To the design office,

We run coding and robotics courses in schools, with our own equipment, and our own technicians repair it. We need a palm-sized tracked robot that sends live video over WiFi, 1,000 a year. It should be a mid-priced product: sturdier than a toy, far cheaper than laboratory equipment.

Each robot travels in a case compartment of 90 x 50 x 35 mm and should weigh no more than 90 g. It must do at least 0.1 m/s on a level floor, turn on the spot on short carpet, and drive with video for 0.6 h on a charge. The picture must reach a tablet 10 m away in the same room, and stills need at least 3 megapixels. The view is set before a lesson, anywhere from 5 degrees below level to 10 above, and must stay there. A small colour screen shows the network address and the state of charge.

Our charging carts have micro-USB plugs at 5 V, and firmware has to go in through the same port. There must be an off switch that stops the drive, and the robot must stop by itself within 1 s of losing its link. It needs European radio approval.

Pupils drive these into walls and turn them over. The lens shouldn't be what meets a flat wall, and the screen shouldn't carry the robot when it lies on its back. Rooms are heated and dry, with dust and hair on the floor.

What wears out (cell, tracks, wheels, drive motors) must be replaceable with one small screwdriver and no soldering iron.

We expect a maker of small electromechanical goods, with machining, printing and assembly in house, and regular suppliers for castings, sheet metal, plastic and rubber mouldings, springs, circuit boards and turned parts.

Regards,
Head of equipment

---

**What the classroom asks of the drive**

Turning on the spot loads the drive most. At the 90 g limit the robot weighs 0.88 N. With 49 mm of track on the ground and a friction of 1, the scrubbing moment is 0.88 x 49 / 4 = 10.8 mN m. The tracks are 32.8 mm apart, so each pulls 0.33 N. At a pitch radius of 11.2 mm that is 3.7 mN m a wheel, plus the track's own losses.

An N20 gearmotor with 50:1, wound for 250 rpm at 6 V, turns at about 155 rpm on one lithium cell. I rate it there at 8 mN m steady and 30 mN m stalled. A wheel turn moves 70 mm of track, so the free speed is 155 x 70 / 60 = 181 mm/s. At 8 mN m about 0.13 m/s is left.

**Two motors in a 50 mm width**

Each motor is 25.8 mm long from its face to its terminals. Two of them end to end on one axle take 51.6 mm before any wall or track is added, which is over the limit. Motors lengthwise would need a right-angle gear on each side. I put them crosswise on different axles: the left motor drives at the front, the right one at the rear. Each has an idler behind its tail.

The walls then stand 24.4 mm apart, and each motor's tail reaches into a window in the opposite wall. That window is 10.4 x 12.4 mm, so a 10 x 12 mm motor can also leave through it. Width over the shaft tips is 44.4 mm.

**Power in the space that is left**

Between the motors there are 39 mm. The robot draws about 1.7 W, so 0.6 h takes 1.02 Wh, or 276 mAh at 3.7 V. An AAA cell is 44.5 mm long and doesn't fit there. A 320 mAh pouch does, 31.5 mm long with its protection board. It lies on foam tape on a hatch under the floor.

The main board lies above it, with the WiFi module on its underside, 0.7 mm above the cell's insulating film. Switch, boot button and upright USB socket are reached through the deck. I buy an approved WiFi module, as a bare radio chip would need all of its approval from us. Its flex antenna goes inside the screen holder, above the motors and the cell.

The 3.3 V come from a step-down module with its coil inside. With video on the charging cable a linear regulator would lose (4.6 - 3.3) x 0.4 = 0.5 W, and I estimate 120 C at its hottest. Beside a pouch cell that is a fire risk. At an efficiency of 90% the module loses 3.3 x 0.4 x (1 / 0.9 - 1) = 0.15 W. In a room at 25 C that makes about 25 + 95 x 0.15 / 0.5 = 54 C. The charger's (5 - 3.7) x 0.15 = 0.2 W comes on top and must be worked in, as a lithium cell shouldn't be charged above 45 C. The step-down module's heat and radio noise are still to be measured before release. It takes 2.8 x 3 mm of the 12 x 20 mm between the two flex sockets.

**A hull made of circuit board**

A moulded tub needs side cores for the wall windows, which is a lot of tool for 1,000 hulls a year. Folded metal needs insulation beside open contacts. I choose 1.2 mm FR4 plates. They need no tool, come from the main board's supplier, and join with solder.

Walls, deck, floor and end plates interlock by tabs. Slots are 0.25 mm wider than the plate, and inside corners have at least the router's 0.5 mm radius, or a relief. The price is that the main board is soldered in too.

**Tracks without a tensioner**

Linked tracks would mean 60 small links and their pins, all of which wear. I use one moulded natural rubber loop a side, with 30 lugs outside and 60 pairs of teeth inside. It is moulded 165 mm long on its pitch line and runs at 168.3 mm. This 2% stretch replaces a tensioner; I estimate 0.85 N of tension, still to be tested.

A rib round each wheel runs between the two rows of teeth, with 0.16 mm on each side. The drive wheel's hub has 0.2 mm to wall and guard. Together these exceed the 0.3 mm beside the track, so the left one may brush its wall's long ear beside the camera, which is to be tested. The hub's play must shrink to 0.1 mm, which isn't drawn yet.

Drive wheels and idlers are moulded in acetal, at 2,000 of each a year. The gate sits on a flat sunk 0.8 mm, so its stub stays under the band. The drive wheel slides onto the motor's D shaft, and the guard shuts it in. The idler runs on a moulded nylon pin, whose posts stand in the corners of the motor window and whose tip stands in the guard. Acetal on nylon needs no grease, which would collect hair.

**Walls, floors and the lens**

The screen holder's top lies 0.7 mm below the upper lugs' tips, so an overturned robot lies on its tracks if they give less than that. Underneath, the hatch screws clear the ground by 4.2 mm.

The tracks alone can't keep the lens off a flat wall. With a gap between lugs facing it they reach 39.7 mm from the robot's middle, and they give. The lens reaches 38.6 mm when level, 39.5 mm at 10 degrees up and 39.9 mm at 15 up. The walls' ears that carry the camera's pin therefore run on to 40.4 mm.

A servo for the view would add leads, a driver and something else to repair, for a setting made once a lesson. The camera holder therefore turns by hand on a brass pin. A silicone sleeve, squeezed by 1 mm, presses its end on the right wall with about 12 N. At a friction of 0.3 and a mean radius of 1.8 mm that holds 6 mN m; the camera's own weight makes less than 0.1. The sleeve slips on a PTFE washer at the left wall, as rubber that carried the friction would wind up and turn the camera back. The front plate stops the tilt at 10 degrees down and 15 up.

Both holders are printed in resin, since their hooks, pockets and stops would need slides in a mould. The pin is turned, and the sleeve is cut from tube.

**Leads, assembly and repair**

Both flexes and all leads plug in. The cell's lead has slack that stands as a loop beside the boot button, so the hatch can lie beside the hull while it is unplugged. The antenna lead has a turn of slack in the screen holder for the same reason.

The main board is populated first. It goes between the walls with the end plates and the camera pivot, and the seams are soldered. The motors slide in and the floor is soldered on. The camera's flex is locked while the hull is still open, and the deck closes it. That is the last soldering. Cell, screen and running gear follow, and on each side the guard comes last.

All screws are M1.6 with the same cross recess. The cell takes two screws. A track or wheel takes the four of its guard. A motor takes both guards, its own two screws and the hatch, as its plug is under the main board.

**Check against the brief**

- Size 90 x 50 x 35 mm: met, 80.4 x 44.4 x 30.9 mm.
- Mass 90 g: met by estimate, 75 g.
- Speed 0.1 m/s: met by calculation, 0.13 m/s at the steady torque and 3.7 V.
- Turning on carpet: 3.7 of 8 mN m used; track losses to be tested.
- 0.6 h a charge: 1.18 Wh / 1.7 W = 0.70 h with every bit of charge used; to be tested.
- Video at 10 m and radio approval: to be tested.
- Stills: met, 5 megapixels.
- Colour screen: met, 1.14 inch with 240 x 135 points.
- View 5 down to 10 up: met, 10 down to 15 up. Holding it while driving is to be tested.
- Micro-USB for charge and firmware: met.
- Off switch: met; it cuts the motors' supply. Stop on a lost link: to be set to 0.5 s in firmware, and to be tested.
- Lens off a flat wall: met by calculation. The walls' ears reach ahead of it by 1.8 mm when level, 0.9 mm at 10 degrees up and 0.5 mm at 15 up.
- Screen off the floor: the glass lies 0.9 mm below the lugs' tips. The tracks give under the robot's weight, so this is to be tested.
- Repair without soldering: met for cell, tracks and wheels. For motors to be tested, as one plug lies partly behind the edge of the floor's window. If it can't be reached, its socket must move inward.
- Mid price at 1,000 a year: not costed; parts, tools and labour must be added up before release.

One weak spot is a trade-off I accept: without encoders, straight running depends on matched motors. Two stay open. A dead main board means unsoldering the hull, and the buyer must be asked whether the technicians can do that. The gearboxes are open to the rooms' dust and hair; each needs a wrap of film, which the model lacks so far.

One other I don't accept, and it must be settled before release. Falls from a desk aren't calculated. A dented cell can burn, so drops from desk height must be tested with a charged one, and whatever marks the cell must be padded or moved clear of it. Until then the wish for a robot sturdier than a toy is missed. In the model nothing round the cell has been padded or moved for drops yet.

design.py (build123d, millimetres) builds the pieces and their assembly, and ends with product, the parts list, where each made piece names the folder of its shop programs. Its other words: bodies: what moves as one, the first standing still; joins: how the copies of a body hold; joints: a tree, each at 0 in the pose drawn; holds_by: the pair that keeps a setting, or hand, or load; stops: copies that meet at the end of a range; couples: gears, screws, belts and cables; rolls: how it runs on the floor; cables: drawn only; order: each copy with the way it comes from, and how far; show: about six seconds of the product at work; along: threaded on before the wire is fixed; bends: pressed aside as the other moves; yearly: how many are made in a year; spec: the ratings, loads, sizes and flows of such a product; drives: what moves each axis. Part 1 of 2:

FILE: design.py
"""Palm-sized tracked WiFi camera robot on a hull of soldered circuit boards. The camera end is the front (-x); the left side is -y."""
import math

from build123d import *


# Tracks. Heights named _UP are measured from the axles, lengths named _OUT from the middle plane.
LUG_PITCH, LUGS = 5.5, 30  # as moulded
STRETCH = 1.02  # on the wheels, which gives 0.85 N of tension
LUG_H, LUG_ROOT, LUG_TIP, LUG_EDGE = 3.6, 3.1, 2.2, 0.5
TRACK_W = 5.4
BAND = 1.4
TEETH, WHEEL_TEETH = 2 * LUGS, 25  # inner teeth, and grooves in a wheel
TOOTH_H, TOOTH_ROOT, TOOTH_TIP, TOOTH_EDGE = 1.6, 1.5, 0.7, 0.3
RIB_ROOT, RIB_TIP, RIB_PLAY = 1.4, 1, 0.1  # the wheels' guide rib, which runs between two rows of teeth
TOOTH_PITCH = LUG_PITCH * LUGS / TEETH
LOOP_R = WHEEL_TEETH * TOOTH_PITCH / (2 * math.pi)
LOOP_RUN = (TEETH - WHEEL_TEETH) * TOOTH_PITCH / 2
PITCH_R, WHEELBASE = STRETCH * LOOP_R, STRETCH * LOOP_RUN
AXLE_X = WHEELBASE / 2
AXLE_Z = LOOP_R + BAND / 2 + LUG_H

# Hull plates
PLATE = 1.2
ROUTER_R = 0.5  # least inside radius of a routed board
SLOT_PLAY, SLOT_END = 0.25, 0.15  # across a tab; by which its corner stands in the round end
WALL_OUT, WALL_R = 12.2, 10.4  # inner face; radius of the ends
TRACK_ROOM = 6
WALL_FACE = WALL_OUT + PLATE
GUARD_OUT = WALL_FACE + TRACK_ROOM
TRACK_OUT = WALL_FACE + TRACK_ROOM / 2
DECK_UP, DECK_L, DECK_TAB = 8.8, 59.2, 20.2  # top face
FLOOR_UP = PLATE - DECK_UP  # top face
END_X = 29.9  # inner faces of front and rear plate
END_TAB, FRONT_UP = 5, 6.2
PAD_X, PAD_L, PAD_W = 21.8, 5.2, 2.5  # solder pads that tie deck and floor to the walls
BEAD_R, BEAD_H = 2.6, 1.2  # the solder on them
SPACER_X, SPACER_UP = 12.7, 5.2
SPACER_AF, SPACER_STUD, SPACER_DEPTH = 3, 3, 4
M16, M16_PITCH, M16_HOLE = 1.6, 0.35, 1.8
GUARD_SCREW, HATCH_SCREW, MOTOR_SCREW = 4, 3, 2.5  # lengths; a longer motor screw would reach the gears
SPACERS = [(x, up) for x in (-SPACER_X, SPACER_X) for up in (-SPACER_UP, SPACER_UP)]

# N20 gearmotor: 12 x 10 face, two M1.6 at 9, D shaft 3 x 2.5
MOTOR_W, MOTOR_H, GEARBOX_L, CAN_L = 12, 10, 9, 15
MOTOR_HOLES, MOTOR_THREAD, BOSS_D, BOSS_H = 9, 1.5, 3.9, 0.6
TAIL_D, TAIL_H, TERMINALS, TERMINAL_L = 5, 1.6, 7, 1.8  # 26 long at most
SHAFT_D, SHAFT_FLAT, SHAFT_L = 3, 2.5, 10  # the version with the 10 mm shaft
MOTOR_RPM, MOTOR_RATED, MOTOR_STALL = 155, 0.008, 0.03  # at 3.7 V, N m
MOTOR_PLAY = 0.2  # all round, in the opposite wall's window, through which a motor goes in and out
LEAD_RUN, LEAD_UP = 8.2, (-2.7, 0.3)  # that window's notch for the leads

# Wheels
WHEEL_R = PITCH_R - BAND / 2
WHEEL_W, WHEEL_WEB, WHEEL_RIM, WHEEL_DRAFT, LEAD_IN = 4.8, 1.2, 1, 1, 0.3
GROOVE_ROOT, GROOVE_MOUTH, GROOVE_PLAY, GROOVE_R = 1.4, 2, 0.15, 0.6
HUB_D, HUB_PLAY, SHAFT_PLAY = 5.2, 0.2, 0.1  # a hub's ends run this far from wall and guard
IDLER_HUB_D, IDLER_BORE, PIN_PLAY = 7.4, 5, 0.2
GATE_SUNK = 0.8  # a flat keeps the gate's vestige, 0.5 at most, under the track's band

# Idler pins, measured from the wall's outer face
CUP_D, CUP_ROOM, CUP_H = 14.4, 0.5, 1.5
POST_L, POST_FROM, POST_PLAY, POST_DRAFT = 4.2, (3, 4.4), 0.1, 0.5
PIN_CORE_D, PIN_CORE_H, PIN_TIP_D, PIN_HOLE = 2.2, 4.6, 3, 3.2  # the hole is the guard's

# Main board
BOARD_UP, BOARD_T, BOARD_L = 4.4, 1.6, 38  # top face
BOARD_END_W, BOARD_WAIST, BOARD_TAB = 20.2, 21.2, 17.6
USB_TAB, BOARD_SEAM_X = 3.2, -4.5  # two more tabs carry the end with the USB socket; where the long ones are soldered
USB_TAB_X = (BOARD_L - USB_TAB) / 2
WIRE_WAY = (1.7, 6.1, -10.2, -5.1)  # x0, x1, y0, y1; the slack of the cell's lead stands in it
MODULE_AT, MODULE_L, MODULE_W, MODULE_H, MODULE_PCB = (-9, 0), 19.2, 18, 3.2, 0.8
AERIAL_JACK = (-7.1, -6)  # on the module
CONVERTER_AT, CONVERTER_L, CONVERTER_W, CONVERTER_H = (-5, 0), 2.8, 3, 1.3  # makes the 3.3 V
CAMERA_SOCKET_AT, SCREEN_SOCKET_AT = (-13.2, 0), (2, 0)  # the screen socket's lock lies behind the holder
FLEX_PITCH, CAMERA_WAYS, SCREEN_WAYS = 0.5, 24, 8
FLEX_SOCKET_H, FLEX_SOCKET_D, FLEX_MOUTH, FLEX_LEVEL, FLEX_GRIP = 1.9, 3.8, 3.1, 0.8, 2.6
CELL_SOCKET = ((9.4, -6.7), 180)  # under the board, facing the hatch: place, and the way that the leads leave
MOTOR_SOCKETS = [((7, 9), 180), ((14.9, -4.8), 90)]
SOCKET_L, SOCKET_H, SOCKET_FLOOR, WAY_PITCH = 4.3, 1.4, 0.3, 1.2  # JST ACH
CONTACT_GRIP = 0.03  # by which a socket is narrower than its plug or flex
WIRE_D, COAX_D = 0.6, 0.8

# Controls, and their openings in the deck (x0, x1, y0, y1)
SWITCH_AT, SWITCH_L, SWITCH_W, SWITCH_H = (15.6, 4.8), 8.5, 3.7, 3.5
LEVER_L, LEVER_W, LEVER_H, SLIDER_L, SWITCH_TRAVEL, SWITCH_PINS = 2, 1.5, 2, 5.6, 2, 2.5
USB_AT, USB_H = (17.65, -4.85), 5
USB_LEGS, USB_LEG_X, LEG_HOLE, MIC_PORT = 7.2, 0.2, 0.9, (7, 3.6)
USB_MOUTH, USB_SHELL = (6.9, 1.85), 0.3  # USB micro-B receptacle
BUTTON_AT, BUTTON_L, BUTTON_W, BUTTON_H = (7.7, -8.5), 3.9, 2.9, 1.5
WIRE_OPENING = (*WIRE_WAY[:2], -10.7, -6.7)
DECK_OPENINGS = [
    (13.45, 17.75, -0.1, 9.7),  # switch
    (15.9, 17.75, -2, 1),
    (15.9, 19.5, -9.15, -0.55),  # USB socket
    (3.4, 8.2, -5.6, 5.6),  # screen flex
    (6, 8.2, -8, -4),
    (6, 9.4, -10.7, -6.4),  # boot button
    WIRE_OPENING,  # cell lead
    (-18.5, -13.2, -9.7, 8.8),  # lock of the camera socket, and aerial lead
]

# Screen and its holder
SCREEN_L, SCREEN_W, SCREEN_T, SCREEN_X = 31, 17.6, 1.6, -12.5
PANE_L, PANE_W, PANE_T, PANE_X, LEDGE_L = 25.4, 15.4, 0.6, -1.5, 2.6
HOLDER_FRONT, HOLDER_REAR, HOLDER_W, HOLDER_H, HOLDER_R = -28.7, 3, 23, 6, 2  # lower than the lugs, so that an upset robot lies on its tracks
EAR_FRONT, EAR_TOP_W, EAR_FOOT_W = -10, 24.4, 26.6
HOLDER_WALL, HOLDER_ROOF, SCREEN_SUNK = 1, 0.8, 0.2
SCREEN_UP = HOLDER_H - SCREEN_SUNK  # top of the glass, above the deck
HOOK_AT, HOOK_L, HOOK_T, HOOK_BARB, HOOK_RAMP, HOOK_SLOT = (-7.3, 6), 7, 0.6, 0.35, 0.25, 1.6
PEGS, PEG_D = [(x, y) for x in (-26.6, -1.5) for y in (-9, 9)], 2.2
FLEX_T, FLEX_BEND = 0.15, 0.9
SCREEN_NECK_W, SCREEN_FLEX_W, SCREEN_FLEX_X = 7, 9.8, (6.2, 8.3, 11.5)  # it widens, tapers, folds
SCREEN_FLEX_UP, SCREEN_FLEX_KNEE = SCREEN_UP - 0.8, 3  # above the deck: where it leaves the ledge, and where it widens
AERIAL_AT, AERIAL_L, AERIAL_H = (-11.3, 1.7), 14, 3

# Camera and its pivot
PIVOT_X, PIVOT_UP, PIVOT_EAR_R = -33.2, 8, 2.4
PIVOT_EAR_L = 4.8  # from the pin to the centre of the ear's round end, which meets a flat wall before the lens does at any tilt
PIVOT_D, PIVOT_L, PIVOT_TIP_D, PIVOT_HOLE = 2, 24.2, 1.4, 1.5  # between its shoulders, which the walls shut in
BARREL_D, BARREL_L, BARREL_SEAM = 4.4, 15.2, 0.15  # length between its two seams; past the right one it runs on to the wall
PIVOT_PLAY = 0.2  # in the holder
SLEEVE_D = 4  # it swells to the barrel's size on the pin
SLEEVE_SQUEEZE, SLEEVE_BORE = 1, 1.6  # the sleeve grips the pin, and presses the barrel's end on the right wall, which brakes it
WASHER_D, WASHER_BORE, WASHER_T = 5, 2.2, 0.3  # M2, between sleeve and left wall; the sleeve slips on it, and doesn't wind up
TILT_DOWN, TILT_UP = 10, 15
CRADLE_W, CRADLE_DROP, CRADLE_POCKET = 10.4, 7.6, 0.3
STOP_Y, STOP_W, STOP_L, STOP_TIP = 3.6, 2.5, 2.8, 0.6
CAMERA_W, CAMERA_T, CAMERA_UP, LENS_D, LENS_H = 8.5, 3.2, -2.5, 6.5, 0.3
CAMERA_FLEX_W, CAMERA_ARCH = 6, 4.8

# Cell
CELL_L, CELL_W, CELL_T, CELL_BOARD, CELL_X = 31.5, 17, 7, 4.5, -1
CELL_PAD = (24, 14, 0.5)
CELL_SHEET, FILM_CORNER = (27, 16, 0.2), 1.5

# The cell's hatch under the floor
HATCH_UP = FLOOR_UP - PLATE  # top face
WINDOW_L, WINDOW_W, HATCH_L, HATCH_W, HATCH_EAR, HATCH_R = 35.6, 18.2, 37.4, 22, 6, 1
HATCH_SCREWS = [(-21.4, 0), (21.4, 0)]
NUT_D, NUT_H, NUT_SPIGOT_D, NUT_SPIGOT_L, NUT_HOLE = 3.3, 1, 2.15, 1, 2.3  # solder nuts, also for the spacers

UP = (Align.CENTER, Align.CENTER, Align.MIN)
DOWN = (Align.CENTER, Align.CENTER, Align.MAX)


# ---------------------------------------------------------------- running gear
def on_loop(s):
    """The place at length s along the track's pitch line, from the top of the drive wheel; its y points outward."""
    half = LOOP_RUN + math.pi * LOOP_R
    turn, s = 180 * (s // half), s % half
    wrap = max(s - LOOP_RUN, 0) / LOOP_R
    return Rot(0, 0, turn) * Pos(min(s, LOOP_RUN) - LOOP_RUN / 2, 0) * Rot(0, 0, -math.degrees(wrap)) * Pos(0, LOOP_R)


def make_track():  # as moulded, so the wheels stand in it by its stretch
    tip, root, inner = BAND / 2 + LUG_H, -BAND / 2, -BAND / 2 - TOOTH_H
    narrow, wide = RIB_TIP / 2 + RIB_PLAY, RIB_ROOT / 2 + RIB_PLAY
    with BuildSketch() as lug:
        Polygon((-LUG_ROOT / 2, 0), (LUG_ROOT / 2, 0), (LUG_TIP / 2, tip), (-LUG_TIP / 2, tip), align=None)
        fillet(lug.vertices().group_by(Axis.Y)[-1], LUG_EDGE)
    with BuildPart() as teeth:  # a pair, one on each side of the wheels' rib
        with BuildSketch() as flank:
            Polygon((-TOOTH_TIP / 2, inner), (TOOTH_TIP / 2, inner), (TOOTH_ROOT / 2, root), (TOOTH_ROOT / 2, 0), (-TOOTH_ROOT / 2, 0), (-TOOTH_ROOT / 2, root), align=None)
            fillet(flank.vertices().group_by(Axis.Y)[0], TOOTH_EDGE)
        extrude(amount=WHEEL_W / 2, both=True)
        with BuildSketch(Plane.YZ):
            Polygon((inner, -wide), (0, -narrow), (0, narrow), (inner, wide), align=None)
        extrude(amount=TOOTH_ROOT, both=True, mode=Mode.SUBTRACT)
    with BuildPart() as track:
        with BuildSketch():
            SlotCenterToCenter(LOOP_RUN, 2 * LOOP_R + BAND)
            SlotCenterToCenter(LOOP_RUN, 2 * LOOP_R - BAND, mode=Mode.SUBTRACT)
            with Locations(*[on_loop(k * LUG_PITCH) for k in range(LUGS)]):
                add(lug.sketch)
        extrude(amount=TRACK_W / 2, both=True)
        with Locations(*[on_loop((k + 0.5) * TOOTH_PITCH) for k in range(TEETH)]):
            add(teeth.part)
    return track.part


def wheel_blank(hub_d, hub_from):
    """Grooved rim with its guide rib, web and hub; +z faces the guard. The recesses clear motor screws and the idler pin's cup."""
    root = WHEEL_R - TOOTH_H - GROOVE_PLAY
    rim, face, web = root - WHEEL_RIM, WHEEL_W / 2, WHEEL_WEB / 2
    lean = (face - web) * math.tan(math.radians(WHEEL_DRAFT))
    hub, hub_to = hub_d / 2, TRACK_ROOM / 2 - HUB_PLAY
    with BuildPart() as wheel:
        with BuildSketch() as rim_outline:
            Circle(WHEEL_R)
            with PolarLocations(0, WHEEL_TEETH, start_angle=180):
                Polygon((root, -GROOVE_ROOT / 2), (WHEEL_R, -GROOVE_MOUTH / 2), (WHEEL_R, GROOVE_MOUTH / 2), (root, GROOVE_ROOT / 2), align=None, mode=Mode.SUBTRACT)
            fillet([v for v in rim_outline.vertices() if math.hypot(v.X, v.Y) < root + GROOVE_R], GROOVE_R)
        extrude(amount=face, both=True)
        with BuildSketch(Plane.XZ):  # guide rib
            Polygon((rim, -RIB_ROOT / 2), (WHEEL_R, -RIB_TIP / 2), (WHEEL_R, RIB_TIP / 2), (rim, RIB_ROOT / 2), align=None)
        revolve(axis=Axis.Z)
        with Locations((WHEEL_R, 0)):  # gate flat; across it the track's teeth bear in their grooves, and carry the band
            Box(2 * GATE_SUNK, 2 * WHEEL_R, TRACK_ROOM, mode=Mode.SUBTRACT)
        with BuildSketch(Plane.XZ) as recess:
            Polygon((0, web), (rim - lean, web), (rim, face), (0, face), align=None)
            fillet(recess.vertices().group_by(Axis.Y)[0].sort_by(Axis.X)[-1], WHEEL_WEB / 3)
            mirror(about=Plane.XZ)
        revolve(axis=Axis.Z, mode=Mode.SUBTRACT)
        with BuildSketch(Plane.XZ):
            Polygon((0, hub_from), (hub, hub_from), (hub + lean, 0), (hub, hub_to), (0, hub_to), align=None)
        revolve(axis=Axis.Z)
        fillet([e for e in wheel.edges().filter_by(GeomType.CIRCLE) if abs(abs(e.arc_center.Z) - web) < 0.01 and e.radius < hub + 0.1], WHEEL_WEB / 3)
    return wheel.part


def bore_mouths(wheel):
    ends = wheel.faces().filter_by(Plane.XY)
    return [e for face in ends if face.bounding_box().size.X < WHEEL_R for wire in face.inner_wires() for e in wire.edges()]


def make_drive_wheel():
    with BuildPart() as wheel:
        add(wheel_blank(HUB_D, HUB_PLAY - TRACK_ROOM / 2))
        with BuildSketch():  # it slides onto the N20's D shaft, whose flat drives it; the hub stops on wall and guard
            Circle((SHAFT_D + SHAFT_PLAY) / 2)
            with Locations((0, SHAFT_FLAT - (SHAFT_D - SHAFT_PLAY) / 2)):
                Rectangle(SHAFT_D, SHAFT_D, align=(Align.CENTER, Align.MIN), mode=Mode.SUBTRACT)
        extrude(amount=TRACK_ROOM, both=True, mode=Mode.SUBTRACT)
        chamfer(bore_mouths(wheel), LEAD_IN)
    return wheel.part


def make_idler():
    with BuildPart() as wheel:
        add(wheel_blank(IDLER_HUB_D, CUP_H + (HUB_PLAY - TRACK_ROOM) / 2))
        Hole(IDLER_BORE / 2)
        chamfer(bore_mouths(wheel), LEAD_IN)
    return wheel.part


def make_idler_pin():
    """Its cup lies on the wall at z = 0, over the other motor's terminals. Four posts fill the window's corners and hold that motor's can; the guard takes the tip."""
    can, shoulder = (MOTOR_W + POST_PLAY) / 2, TRACK_ROOM - HUB_PLAY / 2
    room = 2 * (MOTOR_PLAY - POST_PLAY)
    with BuildPart() as pin:
        with BuildSketch():
            RectangleRounded(MOTOR_H + room, MOTOR_W + room, ROUTER_R)
            Circle(can, mode=Mode.SUBTRACT)
            Rectangle(2 * POST_FROM[0], CUP_D, mode=Mode.SUBTRACT)
            Rectangle(CUP_D, 2 * POST_FROM[1], mode=Mode.SUBTRACT)
        extrude(amount=-POST_L, taper=POST_DRAFT)
        chamfer(pin.edges().group_by(Axis.Z)[0], LEAD_IN)
        Cylinder(CUP_D / 2, CUP_H, align=UP)
        chamfer(pin.edges().sort_by(Axis.Z)[-1], LEAD_IN)
        Cylinder((IDLER_BORE - PIN_PLAY) / 2, shoulder, align=UP)
        chamfer(pin.edges().sort_by(Axis.Z)[-1], LEAD_IN)
        fillet([e for e in pin.edges().filter_by(GeomType.CIRCLE) if abs(e.arc_center.Z - CUP_H) < 0.01 and e.radius < IDLER_BORE / 2], LEAD_IN)
        Cylinder(PIN_TIP_D / 2, TRACK_ROOM + PLATE, align=UP)
        chamfer(pin.edges().sort_by(Axis.Z)[-1], 1.5 * LEAD_IN)
        Cylinder(can, CUP_ROOM, align=UP, mode=Mode.SUBTRACT)
        Cylinder(PIN_CORE_D / 2, PIN_CORE_H, align=UP, mode=Mode.SUBTRACT)
    return pin.part


# ---------------------------------------------------------------- hull plates
def span(x0, x1, y0, y1):
    """A rectangle given by its sides."""
    return [(x0, y0), (x1, y0), (x1, y1), (x0, y1)]


def tabbed(x0, x1, tab):
    """A plate between the walls, with a tab into each and a router relief at each root."""
    half = WALL_OUT
    with BuildSketch() as plate:
        Polygon(*span(x0, x1, -half, half), align=None)
        Rectangle(tab, 2 * WALL_FACE)
        with GridLocations(tab + 2 * ROUTER_R, 2 * half, 2, 2):
            Circle(ROUTER_R, mode=Mode.SUBTRACT)
    return plate.sketch


def routed(openings):
    """Rectangular openings, run together, with the router's radius in their corners."""
    with BuildSketch() as cut:
        for opening in openings:
            Polygon(*span(*opening), align=None)
        corners = [v for v in cut.vertices() if sum(any(a < v.X + dx < b and c < v.Y + dy < d for a, b, c, d in openings) for dx in (-0.05, 0.05) for dy in (-0.05, 0.05)) == 1]
        fillet(corners, ROUTER_R)
    return cut.sketch


def side_wall(nose):
    """Seen from outside, with its own motor at -x; nose is the end (-1 or 1) that carries the camera's ear."""
    with BuildPart() as wall:
        with BuildSketch():
            SlotCenterToCenter(WHEELBASE, 2 * WALL_R)
            pivot, axle = Vector(nose * -PIVOT_X, PIVOT_UP), Vector(nose * AXLE_X, 0)
            ear = pivot + (nose * PIVOT_EAR_L, 0)
            slant = math.atan2(PIVOT_UP, PIVOT_EAR_L - PIVOT_X - AXLE_X) - math.acos((WALL_R - PIVOT_EAR_R) / (ear - axle).length)
            out = Vector(nose * math.cos(slant), math.sin(slant))
            Polygon(*[axle, axle + out * WALL_R, ear + out * PIVOT_EAR_R, ear + (0, PIVOT_EAR_R), axle + (0, WALL_R)][::nose], align=None)
            with Locations(ear):
                Circle(PIVOT_EAR_R)
            notch = (DECK_TAB + SLOT_PLAY) / 2
            for seat, way in ((DECK_UP - PLATE, 1), (FLOOR_UP, -1)):  # notches for deck and floor
                with Locations((0, seat + way * WALL_R / 2)):
                    Rectangle(2 * notch, WALL_R, mode=Mode.SUBTRACT)
                with Locations((ROUTER_R - notch, seat), (notch - ROUTER_R, seat)):
                    Circle(ROUTER_R, mode=Mode.SUBTRACT)
            slot_h = BOARD_T + SLOT_PLAY
            slot_up = BOARD_UP - BOARD_T + slot_h / 2
            for x, tab in ((0, BOARD_TAB), (-nose * USB_TAB_X, USB_TAB)):  # the main board lies on the floors of these slots
                with Locations((x, slot_up)):
                    SlotCenterToCenter(tab - 2 * SLOT_END, slot_h, mode=Mode.SUBTRACT)
            end_slot, end_w = END_TAB - 2 * SLOT_END, PLATE + SLOT_PLAY
            with GridLocations(2 * END_X + PLATE, 0, 2, 1):
                SlotCenterToCenter(end_slot, end_w, rotation=90, mode=Mode.SUBTRACT)
            across, high = MOTOR_H / 2 + MOTOR_PLAY, MOTOR_W / 2 + MOTOR_PLAY  # window for the other motor and its leads
            add(routed([(AXLE_X - across, AXLE_X + across, -high, high), (AXLE_X - LEAD_RUN, AXLE_X, *LEAD_UP)]), mode=Mode.SUBTRACT)
            Polygon(*span(AXLE_X, END_X + PLATE / 2, -(end_slot + end_w) / 2, (end_slot + end_w) / 2), align=None, mode=Mode.SUBTRACT)  # the slots beside it open into it
            if nose < 0:
                Polygon(*span(USB_TAB_X, AXLE_X, slot_up - slot_h / 2, slot_up + slot_h / 2), align=None, mode=Mode.SUBTRACT)
        extrude(amount=PLATE)
        with Locations((-AXLE_X, 0)):  # N20 face
            Hole(BOSS_D / 2 + 0.05)
            with GridLocations(0, MOTOR_HOLES, 1, 2):
                Hole(M16_HOLE / 2)
        with Locations(*SPACERS):
            Hole(NUT_HOLE / 2)
        with Locations(pivot):
            Hole(PIVOT_HOLE / 2)
    return wall.part


def make_left_wall():
    return side_wall(-1)


def make_right_wall():
    return side_wall(1)


def make_guard():
    with BuildPart() as guard:
        with BuildSketch():
            SlotCenterToCenter(WHEELBASE, 2 * WALL_R)
        extrude(amount=PLATE)
        with Locations(*SPACERS):
            Hole(M16_HOLE / 2)
        with Locations((-AXLE_X, 0)):
            Hole(SHAFT_D / 2 + 0.35)
        with Locations((AXLE_X, 0)):
            Hole(PIN_HOLE / 2)
    return guard.part


def make_deck():
    hook_x, hook_y = HOOK_AT
    with BuildPart() as deck:
        with BuildSketch():
            add(tabbed(-DECK_L / 2, DECK_L / 2, DECK_TAB))
            add(routed(DECK_OPENINGS), mode=Mode.SUBTRACT)
            with Locations((hook_x, 0)), GridLocations(0, 2 * hook_y + 0.1 - HOOK_SLOT, 1, 2):  # for the holder's hooks
                RectangleRounded(HOOK_L + 1, HOOK_SLOT, ROUTER_R, mode=Mode.SUBTRACT)
        extrude(amount=PLATE)
        with Locations(*PEGS):
            Hole(PEG_D / 2 + 0.1)
    return deck.part


def make_floor():
    with BuildPart() as floor:
        with BuildSketch():
            add(tabbed(-DECK_L / 2, DECK_L / 2, DECK_TAB))
            RectangleRounded(WINDOW_L, WINDOW_W, HATCH_R, mode=Mode.SUBTRACT)
        extrude(amount=PLATE)
        with Locations(*HATCH_SCREWS):
            Hole(NUT_HOLE / 2)
    return floor.part


def make_hatch():
    with BuildPart() as hatch:
        with BuildSketch() as outline:
            Rectangle(HATCH_L, HATCH_W)
            SlotCenterToCenter(math.dist(*HATCH_SCREWS), HATCH_EAR)
            fillet([v for v in outline.vertices() if abs(abs(v.X) - HATCH_L / 2) < 0.01], HATCH_R)
        extrude(amount=PLATE)
        with Locations(*HATCH_SCREWS):
            Hole(M16_HOLE / 2)
    return hatch.part


def end_plate(top):
    """Its x is the robot's height above the axles."""
    with BuildPart() as plate:
        with BuildSketch():
            add(tabbed(FLOOR_UP - PLATE / 2, top, END_TAB))
        extrude(amount=PLATE)
    return plate.part


def make_rear_plate():
    return end_plate(DECK_UP - 0.2)


def make_front_plate():
    return end_plate(FRONT_UP)


def make_main_board():
    with BuildPart() as board:
        with BuildSketch() as outline:
            add(tabbed(-BOARD_WAIST / 2, BOARD_WAIST / 2, BOARD_TAB))
            Rectangle(BOARD_L, BOARD_END_W)  # the ends pass the spacers' nuts
            with Locations((USB_TAB_X, 0)):
                Rectangle(USB_TAB, 2 * WALL_FACE)
            fillet([v for v in outline.vertices() if abs(abs(v.Y) - BOARD_END_W / 2) < 0.01 and v.X < USB_TAB_X], ROUTER_R)
            add(routed([WIRE_WAY]), mode=Mode.SUBTRACT)
        extrude(amount=BOARD_T)
        with Locations(SWITCH_AT):
            with GridLocations(0, SWITCH_PINS, 1, 3):
                Hole(LEG_HOLE / 2)
        with Locations((USB_AT[0] + USB_LEG_X, USB_AT[1])):
            with GridLocations(0, USB_LEGS, 1, 2):
                Hole(LEG_HOLE / 2)
        with Locations(MIC_PORT):
            Hole(0.25)
    return board.part


def make_solder_fillet():
    """A tinned pad with its bead of solder against the wall at y = 0."""
    with BuildPart() as solder:
        with Locations(Location((0, 0, BEAD_H - BEAD_R), (90, 0, 0))):
            Sphere(BEAD_R)
        Box(PAD_L, PAD_W, BEAD_R, align=(Align.CENTER, Align.MAX, Align.MIN), mode=Mode.INTERSECT)
        Box(PAD_L, PAD_W, 0.1, align=(Align.CENTER, Align.MAX, Align.MIN))
    return solder.part


# ---------------------------------------------------------------- holders
def make_screen_holder():
    length, middle = HOLDER_REAR - HOLDER_FRONT, (HOLDER_REAR + HOLDER_FRONT) / 2
    room_h = SCREEN_UP - SCREEN_T - HOLDER_ROOF
    hook_x, hook_y = HOOK_AT
    with BuildPart() as holder:
        with BuildSketch() as plan:
            with Locations((middle, 0)):
                Rectangle(length, HOLDER_W)
            fillet(plan.vertices().group_by(Axis.X)[0], HOLDER_R)
        extrude(amount=HOLDER_H)
        with BuildSketch(Plane.YZ.offset(EAR_FRONT)) as ears:  # they stand in the walls' notches
            Polygon((-EAR_FOOT_W / 2, 0), (EAR_FOOT_W / 2, 0), (EAR_TOP_W / 2, HOLDER_H), (-EAR_TOP_W / 2, HOLDER_H), align=None)
            fillet(ears.vertices().group_by(Axis.Y)[-1], 0.5)
        fillet([e for e in holder.edges().group_by(Axis.Z)[-1] if e.center().X < HOLDER_REAR - 1], 0.4)
        extrude(amount=HOLDER_REAR - EAR_FRONT)
        with Locations((SCREEN_X + 0.5, 0, HOLDER_H)):  # the screen's bed, open to the rear
            Box(SCREEN_L + 1.2, SCREEN_W + 0.2, SCREEN_T + SCREEN_SUNK, align=DOWN, mode=Mode.SUBTRACT)
        with BuildSketch():  # room for the aerial and its lead
            with Locations((middle, 0)):
                RectangleRounded(length - 2 * HOLDER_WALL, HOLDER_W - 2 * HOLDER_WALL, HOLDER_R - HOLDER_WALL)
            Polygon(*span(0, HOLDER_REAR, HOLDER_WALL - HOLDER_W / 2, WIRE_OPENING[3]), align=None)  # the cell lead's door
        extrude(amount=room_h, mode=Mode.SUBTRACT)
        with Locations((-PAD_X, 0)):  # clears the deck's front solder pads
            Box(PAD_L + 0.6, HOLDER_W, BEAD_H, align=UP, mode=Mode.SUBTRACT)
        with Locations(*PEGS):
            Cylinder(PEG_D / 2 + 0.6, room_h, align=UP)
            Cylinder(PEG_D / 2, PLATE - 0.2, align=DOWN)
        chamfer(holder.edges().group_by(Axis.Z)[0], LEAD_IN)
        with BuildSketch(Plane.YZ.offset(hook_x)):  # two hooks snap under the deck; their ramps let go at a pull of about 12 N
            crest = -PLATE - HOOK_RAMP
            Polygon((hook_y - HOOK_T, room_h), (hook_y - HOOK_T, crest - 1.2), (hook_y - 0.15, crest - 1.2), (hook_y + HOOK_BARB, crest - 0.2),
                    (hook_y + HOOK_BARB, crest), (hook_y, -PLATE), (hook_y, room_h), align=None)
            mirror(about=Plane.YZ)
        extrude(amount=HOOK_L / 2, both=True)
    return holder.part


def make_camera_holder():
    """About its pivot. The cradle's heel meets the front plate's face looking down, and two lugs meet its top edge looking up."""
    down = math.radians(TILT_DOWN)
    heel = (-END_X - PLATE - PIVOT_X - CRADLE_DROP * math.sin(down)) / math.cos(down)
    edge = FRONT_UP - PIVOT_UP
    with BuildPart() as holder:
        with BuildSketch(Plane.XZ) as barrel:
            Circle(BARREL_D / 2)
        extrude(amount=BARREL_L / 2)
        extrude(barrel.sketch, amount=-WALL_OUT)
        with BuildSketch():  # the right seam
            with Locations((BARREL_D / 2, BARREL_L / 2)):
                RegularPolygon(BARREL_SEAM, 4)
        revolve(axis=Axis.Y, mode=Mode.SUBTRACT)
        with BuildSketch(Plane.XZ):
            Polygon(*span(-BARREL_D / 2, heel, -CRADLE_DROP, 0), align=None)
        extrude(amount=CRADLE_W / 2, both=True)
        with BuildSketch(Plane.XZ.offset(STOP_Y), Plane.XZ.offset(-STOP_Y - STOP_W)):
            Polygon((0, edge), (STOP_L, edge), (STOP_L, edge + STOP_TIP), (BARREL_D / 2 - 0.1, 0), (0, 0), rotation=TILT_UP, align=None)
        extrude(amount=STOP_W)
        with Locations((-BARREL_D / 2, 0, CAMERA_UP)):  # the camera's seat
            Box(2 * CRADLE_POCKET, CAMERA_W + 0.2, CAMERA_W + 0.2, mode=Mode.SUBTRACT)
        with Locations(Plane.XZ.offset(BARREL_L / 2), Plane.ZX.offset(WALL_OUT)):
            CounterSinkHole((PIVOT_D + PIVOT_PLAY) / 2, PIVOT_D / 2 + LEAD_IN, WALL_OUT, 90)
    return holder.part


def make_pivot_pin():
    """About its middle. The tips stand in the walls' ears, and lead the sleeve on."""
    with BuildPart() as pin:
        Cylinder(PIVOT_TIP_D / 2, PIVOT_L + 2 * PLATE)
        chamfer(pin.edges().filter_by(GeomType.CIRCLE), LEAD_IN)
        Cylinder(PIVOT_D / 2, PIVOT_L)
    return pin.part


def make_friction_sleeve():
    with BuildPart() as sleeve:
        Cylinder(SLEEVE_D / 2, WALL_OUT - WASHER_T - BARREL_L / 2 + SLEEVE_SQUEEZE, align=UP)
        Hole(SLEEVE_BORE / 2)
    return sleeve.part


def film(length, width, thickness):
    with BuildPart() as cut:
        with BuildSketch():
            RectangleRounded(length, width, FILM_CORNER)
        extrude(amount=thickness)
    return cut.part


def make_cell_pad():
    return film(*CELL_PAD)


def make_insulating_sheet():
    return film(*CELL_SHEET)


# ---------------------------------------------------------------- bought parts
def make_pan_screw(length):
    head_d, head_h = 3.2, 1.3  # ISO 7045 M1.6
    with BuildPart() as screw:
        with BuildSketch(Plane.XZ):
            with BuildLine():
                Polyline((0, head_h), (0, -length), (M16 / 2 - 0.2, -length), (M16 / 2, 0.2 - length), (M16 / 2, 0), (head_d / 2, 0), (head_d / 2, 0.58))
                RadiusArc((head_d / 2, 0.58), (1, head_h), -0.9)
                Line((1, head_h), (0, head_h))
            make_face()
        revolve(axis=Axis.Z)
        with Locations((0, 0, head_h)):
            Box(1.7, 0.4, 0.8, align=DOWN, mode=Mode.SUBTRACT)
            Box(0.4, 1.7, 0.8, align=DOWN, mode=Mode.SUBTRACT)
    return screw.part


def hexagon(flats, height):
    with BuildPart() as bar:
        Cylinder(0.58 * flats, height, align=UP)
        chamfer(bar.edges().filter_by(GeomType.CIRCLE), 0.07 * flats)
        with BuildSketch():
            RegularPolygon(flats / 2, 6, major_radius=False, rotation=30)
        extrude(amount=height, mode=Mode.INTERSECT)
    return bar.part


def make_spacer():
    with BuildPart() as spacer:
        add(hexagon(SPACER_AF, TRACK_ROOM))
        Cylinder(M16 / 2, SPACER_STUD, align=DOWN)
        with Locations((0, 0, TRACK_ROOM)):
            Hole(M16 / 2, SPACER_DEPTH)
    return spacer.part


def solder_nut():
    with BuildPart() as nut:
        Cylinder(NUT_D / 2, NUT_H, align=UP)
        Cylinder(NUT_SPIGOT_D / 2, NUT_SPIGOT_L, align=DOWN)
        Hole(M16 / 2)
    return nut.part


def make_spacer_nut():
    return solder_nut()


def make_hatch_nut():
    return solder_nut()


def make_pivot_washer():
    with BuildPart() as washer:
        Cylinder(WASHER_D / 2, WASHER_T, align=UP)
        Hole(WASHER_BORE / 2)
    return washer.part


def spur_gear(radius, teeth):
    with BuildSketch() as gear:
        Circle(radius - 0.45)
        with PolarLocations(radius - 0.3, teeth):
            Trapezoid(0.45, 0.6, 80, rotation=-90)
    return gear.sketch


def make_gearbox():
    """Three brass plates on two posts, with the middle gears between them; the face lies on z = 0."""
    with BuildPart() as box:
        for depth, thick in ((0, MOTOR_THREAD), (5.2, 0.6), (GEARBOX_L - 0.8, 0.8)):
            with BuildSketch(Plane.XY.offset(-depth)):
                RectangleRounded(MOTOR_W, MOTOR_H, 0.5)
            extrude(amount=-thick)
        with Locations((4.4, -3.5), (-4.4, 3.5)):
            Cylinder(1, GEARBOX_L, align=DOWN)
        for at, depth, radius, teeth in (((-2.9, -2.2), 4.1, 2.7, 18), ((2.9, 2.2), 4.1, 2.7, 18), ((-2.9, -2.2), 6.1, 2.4, 16), ((2.9, 2.2), 7.1, 2.4, 16)):
            with BuildSketch(Plane.XY.offset(-depth)):
                with Locations(at):
                    add(spur_gear(radius, teeth))
            extrude(amount=-0.8)
            with Locations((*at, -3.9)):
                Cylinder(0.5, GEARBOX_L - 3.9, align=DOWN)
        Cylinder(BOSS_D / 2, BOSS_H, align=UP)
        Cylinder(SHAFT_D / 2 + 0.02, 2 * MOTOR_THREAD, mode=Mode.SUBTRACT)
        with GridLocations(MOTOR_HOLES, 0, 2, 1):
            Cylinder(M16 / 2, MOTOR_THREAD, align=DOWN, mode=Mode.SUBTRACT)
    return box.part


def make_motor():
    with BuildPart() as motor:
        with BuildSketch(Plane.XY.offset(-GEARBOX_L)):
            Circle(MOTOR_W / 2)
            Rectangle(MOTOR_W + 1, MOTOR_H, mode=Mode.INTERSECT)
        extrude(amount=-CAN_L)
        with Locations((0, 0, -GEARBOX_L - CAN_L)):
            Cylinder(TAIL_D / 2, TAIL_H, align=DOWN)
            with GridLocations(TERMINALS, 0, 2, 1):
                Box(0.3, 1.5, TERMINAL_L, align=DOWN)
    return motor.part


def make_motor_shaft():
    with BuildPart() as shaft:
        with BuildSketch(Plane.XY.offset(-MOTOR_THREAD - 0.1)):  # last gear
            add(spur_gear(3.4, 22))
        extrude(amount=-2)
        with Locations((0, 0, SHAFT_L)):
            Cylinder(SHAFT_D / 2, SHAFT_L + MOTOR_THREAD + 0.1, align=DOWN)
        chamfer(shaft.edges().sort_by(Axis.Z)[-1], LEAD_IN)
        with Locations((0, SHAFT_FLAT, SHAFT_L)):
            Box(SHAFT_D, SHAFT_D, SHAFT_L - 1, align=DOWN, mode=Mode.SUBTRACT)
    return shaft.part


def make_screen():
    with BuildPart() as screen:
        Box(SCREEN_L, SCREEN_W, SCREEN_T, align=UP)
        chamfer(screen.edges().filter_by(Axis.Z).group_by(Axis.X)[-1], 0.6)
        with Locations(((SCREEN_L - LEDGE_L) / 2, 0, SCREEN_T)):  # the ledge that carries driver and flex
            Box(LEDGE_L, SCREEN_W, 0.5, align=DOWN, mode=Mode.SUBTRACT)
        with Locations((SCREEN_L / 2 - LEDGE_L + 0.8, 0, SCREEN_T - 0.5)):
            Box(0.9, SCREEN_W - 2, 0.35, align=UP)
            with GridLocations(0, SCREEN_W - 0.7, 1, 2):  # the frame's two clips
                Box(0.9, 0.7, 0.5, align=UP)
        with Locations((PANE_X, 0, SCREEN_T)):
            Box(PANE_L, PANE_W, PANE_T, align=DOWN, mode=Mode.SUBTRACT)
    return screen.part


def make_screen_pane():
    with BuildPart() as pane:
        Box(PANE_L, PANE_W, PANE_T, align=DOWN)
    return pane.part


def ribbon(points, radius, width, thickness=FLEX_T):
    """A flat cable through points (x, z), centred on y = 0."""
    with BuildPart() as strip:
        with BuildSketch(Plane.XZ):
            with BuildLine():
                FilletPolyline(*points, radius=radius)
            trace(line_width=thickness)
        extrude(amount=width / 2, both=True)
    return strip.part


def make_screen_flex():
    """From the deck's top face."""
    widens, tapers, folds = SCREEN_FLEX_X
    tail, level = (SCREEN_WAYS + 1) * FLEX_PITCH, BOARD_UP + FLEX_LEVEL - DECK_UP
    way = [(HOLDER_REAR, SCREEN_FLEX_UP), (widens - 0.5, SCREEN_FLEX_UP), (widens + 0.2, SCREEN_FLEX_KNEE), (folds, 2.6), (folds, 0.6), (7.7, 0.6), (7.2, level),
           (SCREEN_SOCKET_AT[0] + FLEX_MOUTH - FLEX_GRIP, level)]
    with BuildPart() as flex:
        add(ribbon(way, FLEX_BEND, SCREEN_FLEX_W))
        with BuildSketch():
            edge = [(0, SCREEN_NECK_W), (widens, SCREEN_NECK_W), (widens, SCREEN_FLEX_W), (tapers, SCREEN_FLEX_W), (folds - 0.3, tail), (folds + 1, tail)]
            Polygon(*[(x, -w / 2) for x, w in edge], *[(x, w / 2) for x, w in edge[::-1]], align=None)
        extrude(amount=HOLDER_H, both=True, mode=Mode.INTERSECT)
        with Locations((0, 0, 1.6)):  # the leg that runs back to the socket
            with GridLocations(0, tail + SCREEN_FLEX_W, 1, 2):
                Box(2 * folds, SCREEN_FLEX_W, HOLDER_H, align=DOWN, mode=Mode.SUBTRACT)
    return flex.part


def make_flex_tape():
    """Grey shielding tape on the neck of the screen's flex."""
    widens, t = SCREEN_FLEX_X[0], FLEX_T
    lean = math.atan2(0.7, SCREEN_FLEX_UP - SCREEN_FLEX_KNEE)
    corner = Vector(widens - 0.5 + t * math.tan(math.pi / 4 - lean / 2), SCREEN_FLEX_UP + t)
    end = corner + Vector(math.sin(lean), -math.cos(lean)) * 1.3
    return ribbon([(HOLDER_REAR, corner.Y), corner, end], FLEX_BEND + t, SCREEN_NECK_W)


def make_camera():
    """Its back lies on z = 0, and it looks along +z."""
    with BuildPart() as camera:
        with BuildSketch():
            RectangleRounded(CAMERA_W, CAMERA_W, 0.5)
        extrude(amount=CAMERA_T)
        chamfer(camera.edges().group_by(Axis.Z)[-1], 0.25)
        with Locations((0, 0, CAMERA_T)):  # seat for the lens
            Hole(LENS_D / 2, 1.5)
    return camera.part


def make_lens():
    with BuildPart() as lens:
        Cylinder(LENS_D / 2, 1.5 + LENS_H, align=UP)
        chamfer(lens.edges().sort_by(Axis.Z)[-1], 0.2)
        with Locations((0, 0, 1.5 + LENS_H)):
            CounterSinkHole(1.1, 2.1, 0.8, 120)
    return lens.part


CAMERA_BACK = CRADLE_POCKET - BARREL_D / 2


def make_camera_flex():
    """About the pivot. It arches over the barrel, which leaves slack for the tilt, and runs over the front motor."""
    rises, falls = CAMERA_BACK - 0.8, BARREL_D / 2 + 0.35
    over, level = MOTOR_W / 2 + 0.7 - PIVOT_UP, BOARD_UP + FLEX_LEVEL - PIVOT_UP
    mouth = CAMERA_SOCKET_AT[0] - FLEX_MOUTH - PIVOT_X
    crown, tail = (falls - rises) / 2, (CAMERA_WAYS + 1) * FLEX_PITCH
    with BuildPart() as flex:
        with BuildSketch(Plane.XZ):
            with BuildLine():
                Line((rises, CAMERA_UP + CAMERA_W / 2), (rises, CAMERA_ARCH - crown))
                CenterArc((rises + crown, CAMERA_ARCH - crown), crown, 180, -180)
                FilletPolyline((falls, CAMERA_ARCH - crown), (falls, over), (mouth - 4.6, over), (mouth - 2.2, level), (mouth + FLEX_GRIP, level), radius=FLEX_BEND)
            trace(line_width=FLEX_T)
        extrude(amount=tail / 2, both=True)
        with BuildSketch():
            edge = [(rises - 1, CAMERA_FLEX_W), (mouth - 2.4, CAMERA_FLEX_W), (mouth - 0.6, tail), (mouth + FLEX_GRIP + 1, tail)]
            Polygon(*[(x, -w / 2) for x, w in edge], *[(x, w / 2) for x, w in edge[::-1]], align=None)
        extrude(amount=2 * CAMERA_ARCH, both=True, mode=Mode.INTERSECT)
    return flex.part


def flex_socket(ways):
    """0.5 mm flat-flex socket; its mouth looks along +x."""
    width = (ways + 1) * FLEX_PITCH
    with BuildPart() as socket:
        with Locations((FLEX_MOUTH - FLEX_SOCKET_D / 2, 0)):
            Box(FLEX_SOCKET_D, width + 3, FLEX_SOCKET_H, align=UP)
        with Locations((FLEX_MOUTH - 0.5, 0)):  # slide lock
            Box(1, width + 4.4, FLEX_SOCKET_H, align=UP)
        with Locations((FLEX_MOUTH - FLEX_SOCKET_D - 0.45, 0)):
            with GridLocations(0, FLEX_PITCH, 1, ways):
                Box(0.9, 0.2, 0.2, align=UP)
        with Locations((FLEX_MOUTH, 0, FLEX_LEVEL)):
            Box(2 * FLEX_GRIP, width + 0.1, FLEX_T - CONTACT_GRIP, mode=Mode.SUBTRACT)
    return socket.part


def make_camera_socket():
    return flex_socket(CAMERA_WAYS)


def make_screen_socket():
    return flex_socket(SCREEN_WAYS)


def make_wifi_module():
    """As it hangs under the board."""
    with BuildPart() as module:
        Box(MODULE_L, MODULE_W, MODULE_PCB, align=DOWN)
        with BuildSketch(Plane.XY.offset(-MODULE_PCB)):  # shield
            Rectangle(MODULE_L - 1.7, MODULE_W - 2.3)
            with Locations((AERIAL_JACK[0] - 0.5, AERIAL_JACK[1] - 0.5)):
                Rectangle(5.6, 5.6, mode=Mode.SUBTRACT)
        extrude(amount=MODULE_PCB - MODULE_H)
        with Locations((*AERIAL_JACK, -MODULE_PCB)):  # U.FL jack
            Box(2.6, 2.6, 0.35, align=DOWN)
            Cylinder(1, 1.25, align=DOWN)
    return module.part


def make_converter():
    with BuildPart() as converter:
        Box(CONVERTER_L, CONVERTER_W, 0.4, align=UP)
        Box(CONVERTER_L - 0.3, CONVERTER_W - 0.8, CONVERTER_H, align=UP)  # coil
    return converter.part


def make_aerial_plug():
    with BuildPart() as plug:
        with Locations((0, 0, -0.35)):
            Cylinder(1.25, 1.7, align=DOWN)
        with Locations((0, -1.5, -1.5)):
            Box(1.4, 2, 1.1)
        Cylinder(1, 1.25, align=DOWN, mode=Mode.SUBTRACT)
    return plug.part


def make_aerial():
    with BuildPart() as aerial:
        Box(AERIAL_L, AERIAL_H, 0.2, align=UP)
        with Locations((AERIAL_L / 2 - 1, 0)):  # feed
            Box(2, 1.4, 1.1, align=UP)
    return aerial.part


def make_switch_body():
    with BuildPart() as body:
        Box(SWITCH_L - 0.4, SWITCH_W - 0.4, SWITCH_H - 0.3, align=UP)
        with BuildSketch(Plane.XY.offset(SWITCH_H)):  # folded steel frame, open at its corners
            Rectangle(SWITCH_L, SWITCH_W - 1.6)
            Rectangle(SWITCH_L - 1.4, SWITCH_W)
        extrude(amount=0.8 - SWITCH_H)
        with Locations((0, 0, SWITCH_H)):
            Box(LEVER_L + SWITCH_TRAVEL, LEVER_W + 0.1, 1, align=DOWN, mode=Mode.SUBTRACT)
        with Locations((0, 0, SWITCH_H - 1)):  # the slider's way
            Box(SLIDER_L + SWITCH_TRAVEL, LEVER_W + 0.1, 0.5, align=UP, mode=Mode.SUBTRACT)
        with GridLocations(SWITCH_PINS, 0, 3, 1):
            Box(0.6, 0.4, BOARD_T + 0.8, align=DOWN)
    return body.part


def make_switch_lever():
    with BuildPart() as lever:
        with Locations((-SWITCH_TRAVEL / 2, 0, SWITCH_H - 0.95)):
            Box(LEVER_L, LEVER_W, LEVER_H + 0.95, align=UP)
            Box(SLIDER_L, LEVER_W, 0.4, align=UP)  # the slider, which fills the slot
        chamfer(lever.edges().group_by(Axis.Z)[-1], 0.2)
    return lever.part


def usb_mouth():
    """Its wide side lies at +x, so contact 1 (VBUS) lies at +y."""
    width, height = USB_MOUTH
    with BuildSketch() as mouth:
        Polygon((-height / 2, -width / 2 + 0.75), (-0.1, -width / 2), (height / 2, -width / 2), (height / 2, width / 2), (-0.1, width / 2), (-height / 2, width / 2 - 0.75), align=None)
        fillet(mouth.vertices(), 0.4)
    return mouth.sketch


def make_usb_shell():
    with BuildPart() as shell:
        with BuildSketch():
            offset(usb_mouth(), USB_SHELL)
        extrude(amount=USB_H)
        with BuildSketch(Plane.XY.offset(USB_H - 0.3)):  # flared lip
            offset(usb_mouth(), USB_SHELL + 0.2)
        extrude(amount=0.3)
        extrude(usb_mouth(), amount=USB_H, mode=Mode.SUBTRACT)
        with Locations((USB_LEG_X, USB_LEGS / 2, 0.2), (USB_LEG_X, -USB_LEGS / 2, 0.2)):
            Box(0.6, USB_SHELL, BOARD_T + 0.3, align=DOWN)
    return shell.part


def make_usb_tongue():
    with BuildPart() as tongue:
        extrude(usb_mouth(), amount=USB_H - 3.5)
        with Locations((0.35, 0)):
            Box(0.6, 5, USB_H - 0.8, align=UP)
    return tongue.part

def make_button():
    with BuildPart() as button:
        Box(BUTTON_W, BUTTON_L, BUTTON_H, align=UP)
        chamfer(button.edges().filter_by(Axis.Z), 0.3)
        with Locations((0, 0, BUTTON_H)):
            Hole(0.9, 0.5)
        Box(1.6, BUTTON_L + 0.8, 0.15, align=UP)  # terminals
    return button.part


def make_button_plunger():
    with BuildPart() as plunger:
        Cylinder(0.9, 1.1, align=UP)
        fillet(plunger.edges().sort_by(Axis.Z)[-1], 0.2)
    return plunger.part


def plug_outline(ways, grip=0):
    width = ways * WAY_PITCH + 0.4
    with BuildSketch() as outline:
        with Locations((0.35, 0)):
            Rectangle(SOCKET_L - 0.7, width - grip)
        with Locations((0, width / 2)):  # key
            Rectangle(0.8, 0.6)
    return outline.sketch


def lead_socket(ways):
    """As it hangs under the board; the leads leave along +x."""
    with BuildPart() as socket:
        Box(SOCKET_L, ways * WAY_PITCH + 1.8, SOCKET_H, align=DOWN)
        with BuildSketch(Plane.XY.offset(-SOCKET_FLOOR)):
            add(plug_outline(ways, CONTACT_GRIP))
        extrude(amount=-SOCKET_H, mode=Mode.SUBTRACT)
    return socket.part


def lead_plug(ways):
    with BuildPart() as plug:
        with BuildSketch(Plane.XY.offset(-SOCKET_FLOOR)):
            add(plug_outline(ways))
        extrude(amount=SOCKET_FLOOR - SOCKET_H)
    return plug.part


def make_cell_socket():
    return lead_socket(3)


def make_cell_plug():
    return lead_plug(3)


def make_motor_socket():
    return lead_socket(2)


def make_motor_plug():
    return lead_plug(2)


def make_cell():
    with BuildPart() as cell:
        with Locations((-CELL_BOARD / 2, 0)):
            Box(CELL_L - CELL_BOARD, CELL_W, CELL_T, align=UP)
        fillet(cell.edges().filter_by(Axis.X), 1.6)
        fillet(cell.faces().sort_by(Axis.X)[0].edges(), 0.8)
    return cell.part


def make_cell_protection():
    with BuildPart() as board:
        with Locations(((CELL_L - CELL_BOARD) / 2, 0, 0.5)):
            Box(CELL_BOARD, CELL_W - 1.5, 3.6, align=UP)
        fillet(board.faces().sort_by(Axis.X)[-1].edges(), 0.5)
    return board.part


# ---------------------------------------------------------------- places
LEFT = Pos(0, 0, AXLE_Z) * Rot(90, 0, 0)  # x along the robot with the drive wheel at -x, y up, z outward
RIGHT = Rot(0, 0, 180) * LEFT
SIDES = (LEFT, RIGHT)
DRIVE = Pos(-AXLE_X, 0) * Rot(0, 0, 90)
IDLE = Pos(AXLE_X, 0) * Rot(0, 0, -90)
DECK_Z, BOARD_Z, FLOOR_Z, PIVOT_Z = (AXLE_Z + up for up in (DECK_UP, BOARD_UP, FLOOR_UP, PIVOT_UP))
UNDER_Z = BOARD_Z - BOARD_T
HATCH_Z = AXLE_Z + HATCH_UP
CELL_Z = HATCH_Z + CELL_PAD[2]
PIVOT = Pos(PIVOT_X, 0, PIVOT_Z)
CAMERA = PIVOT * Pos(CAMERA_BACK, 0, CAMERA_UP) * Rot(0, -90, 0)
SWITCH = Pos(*SWITCH_AT, BOARD_Z) * Rot(0, 0, 90)
JACK = Pos(MODULE_AT[0] + AERIAL_JACK[0], MODULE_AT[1] + AERIAL_JACK[1], UNDER_Z - MODULE_PCB)
AERIAL = Pos(AERIAL_AT[0], HOLDER_W / 2 - HOLDER_WALL, DECK_Z + AERIAL_AT[1]) * Rot(90, 0, 180)
CELL_PLUG, *MOTOR_PLUGS = [Pos(*at, UNDER_Z) * Rot(0, 0, turn) for at, turn in (CELL_SOCKET, *MOTOR_SOCKETS)]

if __name__ == "__main__":
    track, drive_wheel, idler, idler_pin = make_track(), make_drive_wheel(), make_idler(), make_idler_pin()
    guard, spacer, nut, solder = make_guard(), make_spacer(), make_spacer_nut(), make_solder_fillet()
    guard_screw, motor_screw, hatch_screw, hatch_nut = make_pan_screw(GUARD_SCREW), make_pan_screw(MOTOR_SCREW), make_pan_screw(HATCH_SCREW), make_hatch_nut()
    gearbox, motor, shaft, motor_socket, motor_plug = make_gearbox(), make_motor(), make_motor_shaft(), make_motor_socket(), make_motor_plug()
    assembly = Compound(children=[
        LEFT * Pos(0, 0, WALL_OUT) * make_left_wall(),  # Left wall-1
        RIGHT * Pos(0, 0, WALL_OUT) * make_right_wall(),  # Right wall-1
        Pos(0, 0, DECK_Z - PLATE) * make_deck(),  # Deck-1
        Pos(0, 0, FLOOR_Z - PLATE) * make_floor(),  # Floor-1
        Pos(0, 0, HATCH_Z - PLATE) * make_hatch(),  # Hatch-1
        *[Pos(*at, FLOOR_Z) * hatch_nut for at in HATCH_SCREWS],  # Hatch nut
        *[Pos(*at, HATCH_Z - PLATE) * Rot(180, 0, 0) * hatch_screw for at in HATCH_SCREWS],  # Hatch screw
        Pos(-END_X, 0, AXLE_Z) * Rot(0, -90, 0) * make_front_plate(),  # Front plate-1
        Pos(END_X + PLATE, 0, AXLE_Z) * Rot(0, -90, 0) * make_rear_plate(),  # Rear plate-1
        *[Pos(0, 0, AXLE_Z) * Rot(0, flip, turn) * Pos(x, WALL_OUT, DECK_UP) * solder for flip in (0, 180) for turn in (180, 0) for x in (-PAD_X, PAD_X)],  # Solder fillet
        *[side * Pos(0, 0, GUARD_OUT) * guard for side in SIDES],  # Guard
        *[side * Pos(*at, WALL_FACE) * spacer for side in SIDES for at in SPACERS],  # Spacer
        *[side * Pos(*at, WALL_OUT) * Rot(180, 0, 0) * nut for side in SIDES for at in SPACERS],  # Spacer nut
        *[side * Pos(*at, GUARD_OUT + PLATE) * guard_screw for side in SIDES for at in SPACERS],  # Guard screw
        *[side * DRIVE * Pos(0, 0, WALL_OUT) * gearbox for side in SIDES],  # Gearbox
        *[side * DRIVE * Pos(0, 0, WALL_OUT) * motor for side in SIDES],  # Motor
        *[side * DRIVE * Pos(0, 0, WALL_OUT) * shaft for side in SIDES],  # Motor shaft
        *[side * DRIVE * Pos(way * MOTOR_HOLES / 2, 0, WALL_FACE) * motor_screw for side in SIDES for way in (-1, 1)],  # Motor screw
        *[side * DRIVE * Pos(0, 0, TRACK_OUT) * drive_wheel for side in SIDES],  # Drive wheel
        *[side * Pos(AXLE_X, 0, WALL_FACE) * idler_pin for side in SIDES],  # Idler pin
        *[side * IDLE * Pos(0, 0, TRACK_OUT) * idler for side in SIDES],  # Idler
        *[side * Pos(0, 0, TRACK_OUT) * track for side in SIDES],  # Track
        Pos(0, 0, UNDER_Z) * make_main_board(),  # Main board-1
        Pos(*MODULE_AT, UNDER_Z) * make_wifi_module(),  # WiFi module-1
        Pos(*CONVERTER_AT, BOARD_Z) * make_converter(),  # Converter-1
        SWITCH * make_switch_body(),  # Switch-1
        SWITCH * make_switch_lever(),  # Switch lever-1
        Pos(*USB_AT, BOARD_Z) * make_usb_shell(),  # USB socket-1
        Pos(*USB_AT, BOARD_Z) * make_usb_tongue(),  # USB tongue-1
        Pos(*BUTTON_AT, BOARD_Z) * make_button(),  # Boot button-1
        Pos(*BUTTON_AT, BOARD_Z + BUTTON_H - 0.5) * make_button_plunger(),  # Button plunger-1
        Pos(*CAMERA_SOCKET_AT, BOARD_Z) * Rot(0, 0, 180) * make_camera_socket(),  # Camera socket-1
        Pos(*SCREEN_SOCKET_AT, BOARD_Z) * make_screen_socket(),  # Screen socket-1
        CELL_PLUG * make_cell_socket(),  # Cell socket-1
        CELL_PLUG * make_cell_plug(),  # Cell plug-1
        *[place * motor_socket for place in MOTOR_PLUGS],  # Motor socket
        *[place * motor_plug for place in MOTOR_PLUGS],  # Motor plug
        Pos(CELL_X - CELL_BOARD / 2, 0, HATCH_Z) * make_cell_pad(),  # Cell pad-1
        Pos(CELL_X, 0, CELL_Z) * make_cell(),  # Cell-1
        Pos(CELL_X, 0, CELL_Z) * make_cell_protection(),  # Cell protection-1
        Pos(CELL_X - CELL_BOARD / 2, 0, CELL_Z + CELL_T) * make_insulating_sheet(),  # Insulating sheet-1
        Pos(0, 0, DECK_Z) * make_screen_holder(),  # Screen holder-1
        Pos(SCREEN_X, 0, DECK_Z + SCREEN_UP - SCREEN_T) * make_screen(),  # Screen-1
        Pos(SCREEN_X + PANE_X, 0, DECK_Z + SCREEN_UP) * make_screen_pane(),  # Screen pane-1
        Pos(0, 0, DECK_Z) * make_screen_flex(),  # Screen flex-1
        Pos(0, 0, DECK_Z) * make_flex_tape(),  # Flex tape-1
        AERIAL * make_aerial(),  # Aerial-1
        JACK * make_aerial_plug(),  # Aerial plug-1
        PIVOT * make_camera_holder(),  # Camera holder-1
        PIVOT * Rot(90, 0, 0) * make_pivot_pin(),  # Pivot pin-1
        PIVOT * Rot(90, 0, 0) * Pos(0, 0, BARREL_L / 2 - SLEEVE_SQUEEZE) * make_friction_sleeve(),  # Friction sleeve-1
        PIVOT * Rot(90, 0, 0) * Pos(0, 0, WALL_OUT - WASHER_T) * make_pivot_washer(),  # Pivot washer-1
        CAMERA * make_camera(),  # Camera-1
        CAMERA * Pos(0, 0, CAMERA_T - 1.5) * make_lens(),  # Lens-1
        PIVOT * make_camera_flex(),  # Camera flex-1
    ])


# ---------------------------------------------------------------- product
def copies(name, first, last):
    return [f"{name}-{k}" for k in range(first, last + 1)]


def made(folder, material, finish):
    return {"folder": folder, "material": material, "finish": finish}


def bought(name, material, finish, grams, **more):
    return {"bought": name, "material": material, "finish": finish, "grams": grams, **more}


def m16(male, start, end):
    return {"male": male, "d": M16, "pitch": M16_PITCH, "from": start, "to": end}


def lead(d, colour, corners):
    """Straight runs between corners (x, y, height above the axles), joined by bends of three diameters' radius."""
    with BuildLine() as line:
        FilletPolyline(*[(x, y, AXLE_Z + up) for x, y, up in corners], radius=3 * d)
    way, steps = line.wire(), round(line.wire().length / (2 * d))
    return {"d": d, "finish": f"{colour} plastic", "through": [["hull", *[[round(v, 2) for v in part] for part in (way @ (k / steps), way % (k / steps))]] for k in range(steps + 1)]}


def at_plug(plug, way, out=0):
    """A corner in line with one of a plug's ways, out in front of its mouth."""
    x, y, z = (plug * Pos(SOCKET_L / 2 + out, way * WAY_PITCH, -(SOCKET_H + SOCKET_FLOOR) / 2)).position
    return x, y, z - AXLE_Z


def motor_lead(colour, sign, in_wall, in_hull, plug, way, out):
    """From a terminal in the wall on the side sign, round the motor's tail and through the notch (run from the axle, height), then on to the plug."""
    start = [(sign * (run - AXLE_X), sign * (WALL_OUT + PLATE / 2), up) for run, up in in_wall]
    return lead(WIRE_D, colour, [*start, *in_hull, at_plug(plug, way, out), at_plug(plug, way)])


def cell_lead(colour, way):
    """Its slack stands as a bight in main board and deck, beside the boot button; drawn out, it lets the hatch lie beside the hull."""
    x0, x1, y0, y1 = WIRE_OPENING
    y, crown, over = (y0 + y1) / 2 - way, DECK_UP + 0.9, HATCH_UP + CELL_PAD[2] + CELL_T + 0.8
    rises, falls, end = x1 - 0.35, x0 + 0.35, (CELL_X + CELL_L / 2 - 2, 4 - way)
    return lead(WIRE_D, colour, [at_plug(CELL_PLUG, way), at_plug(CELL_PLUG, way, 2.1), (rises, y, crown), (falls, y, crown), (falls, y, over), (*end, over), (*end, HATCH_UP + CELL_PAD[2] + 4.1)])
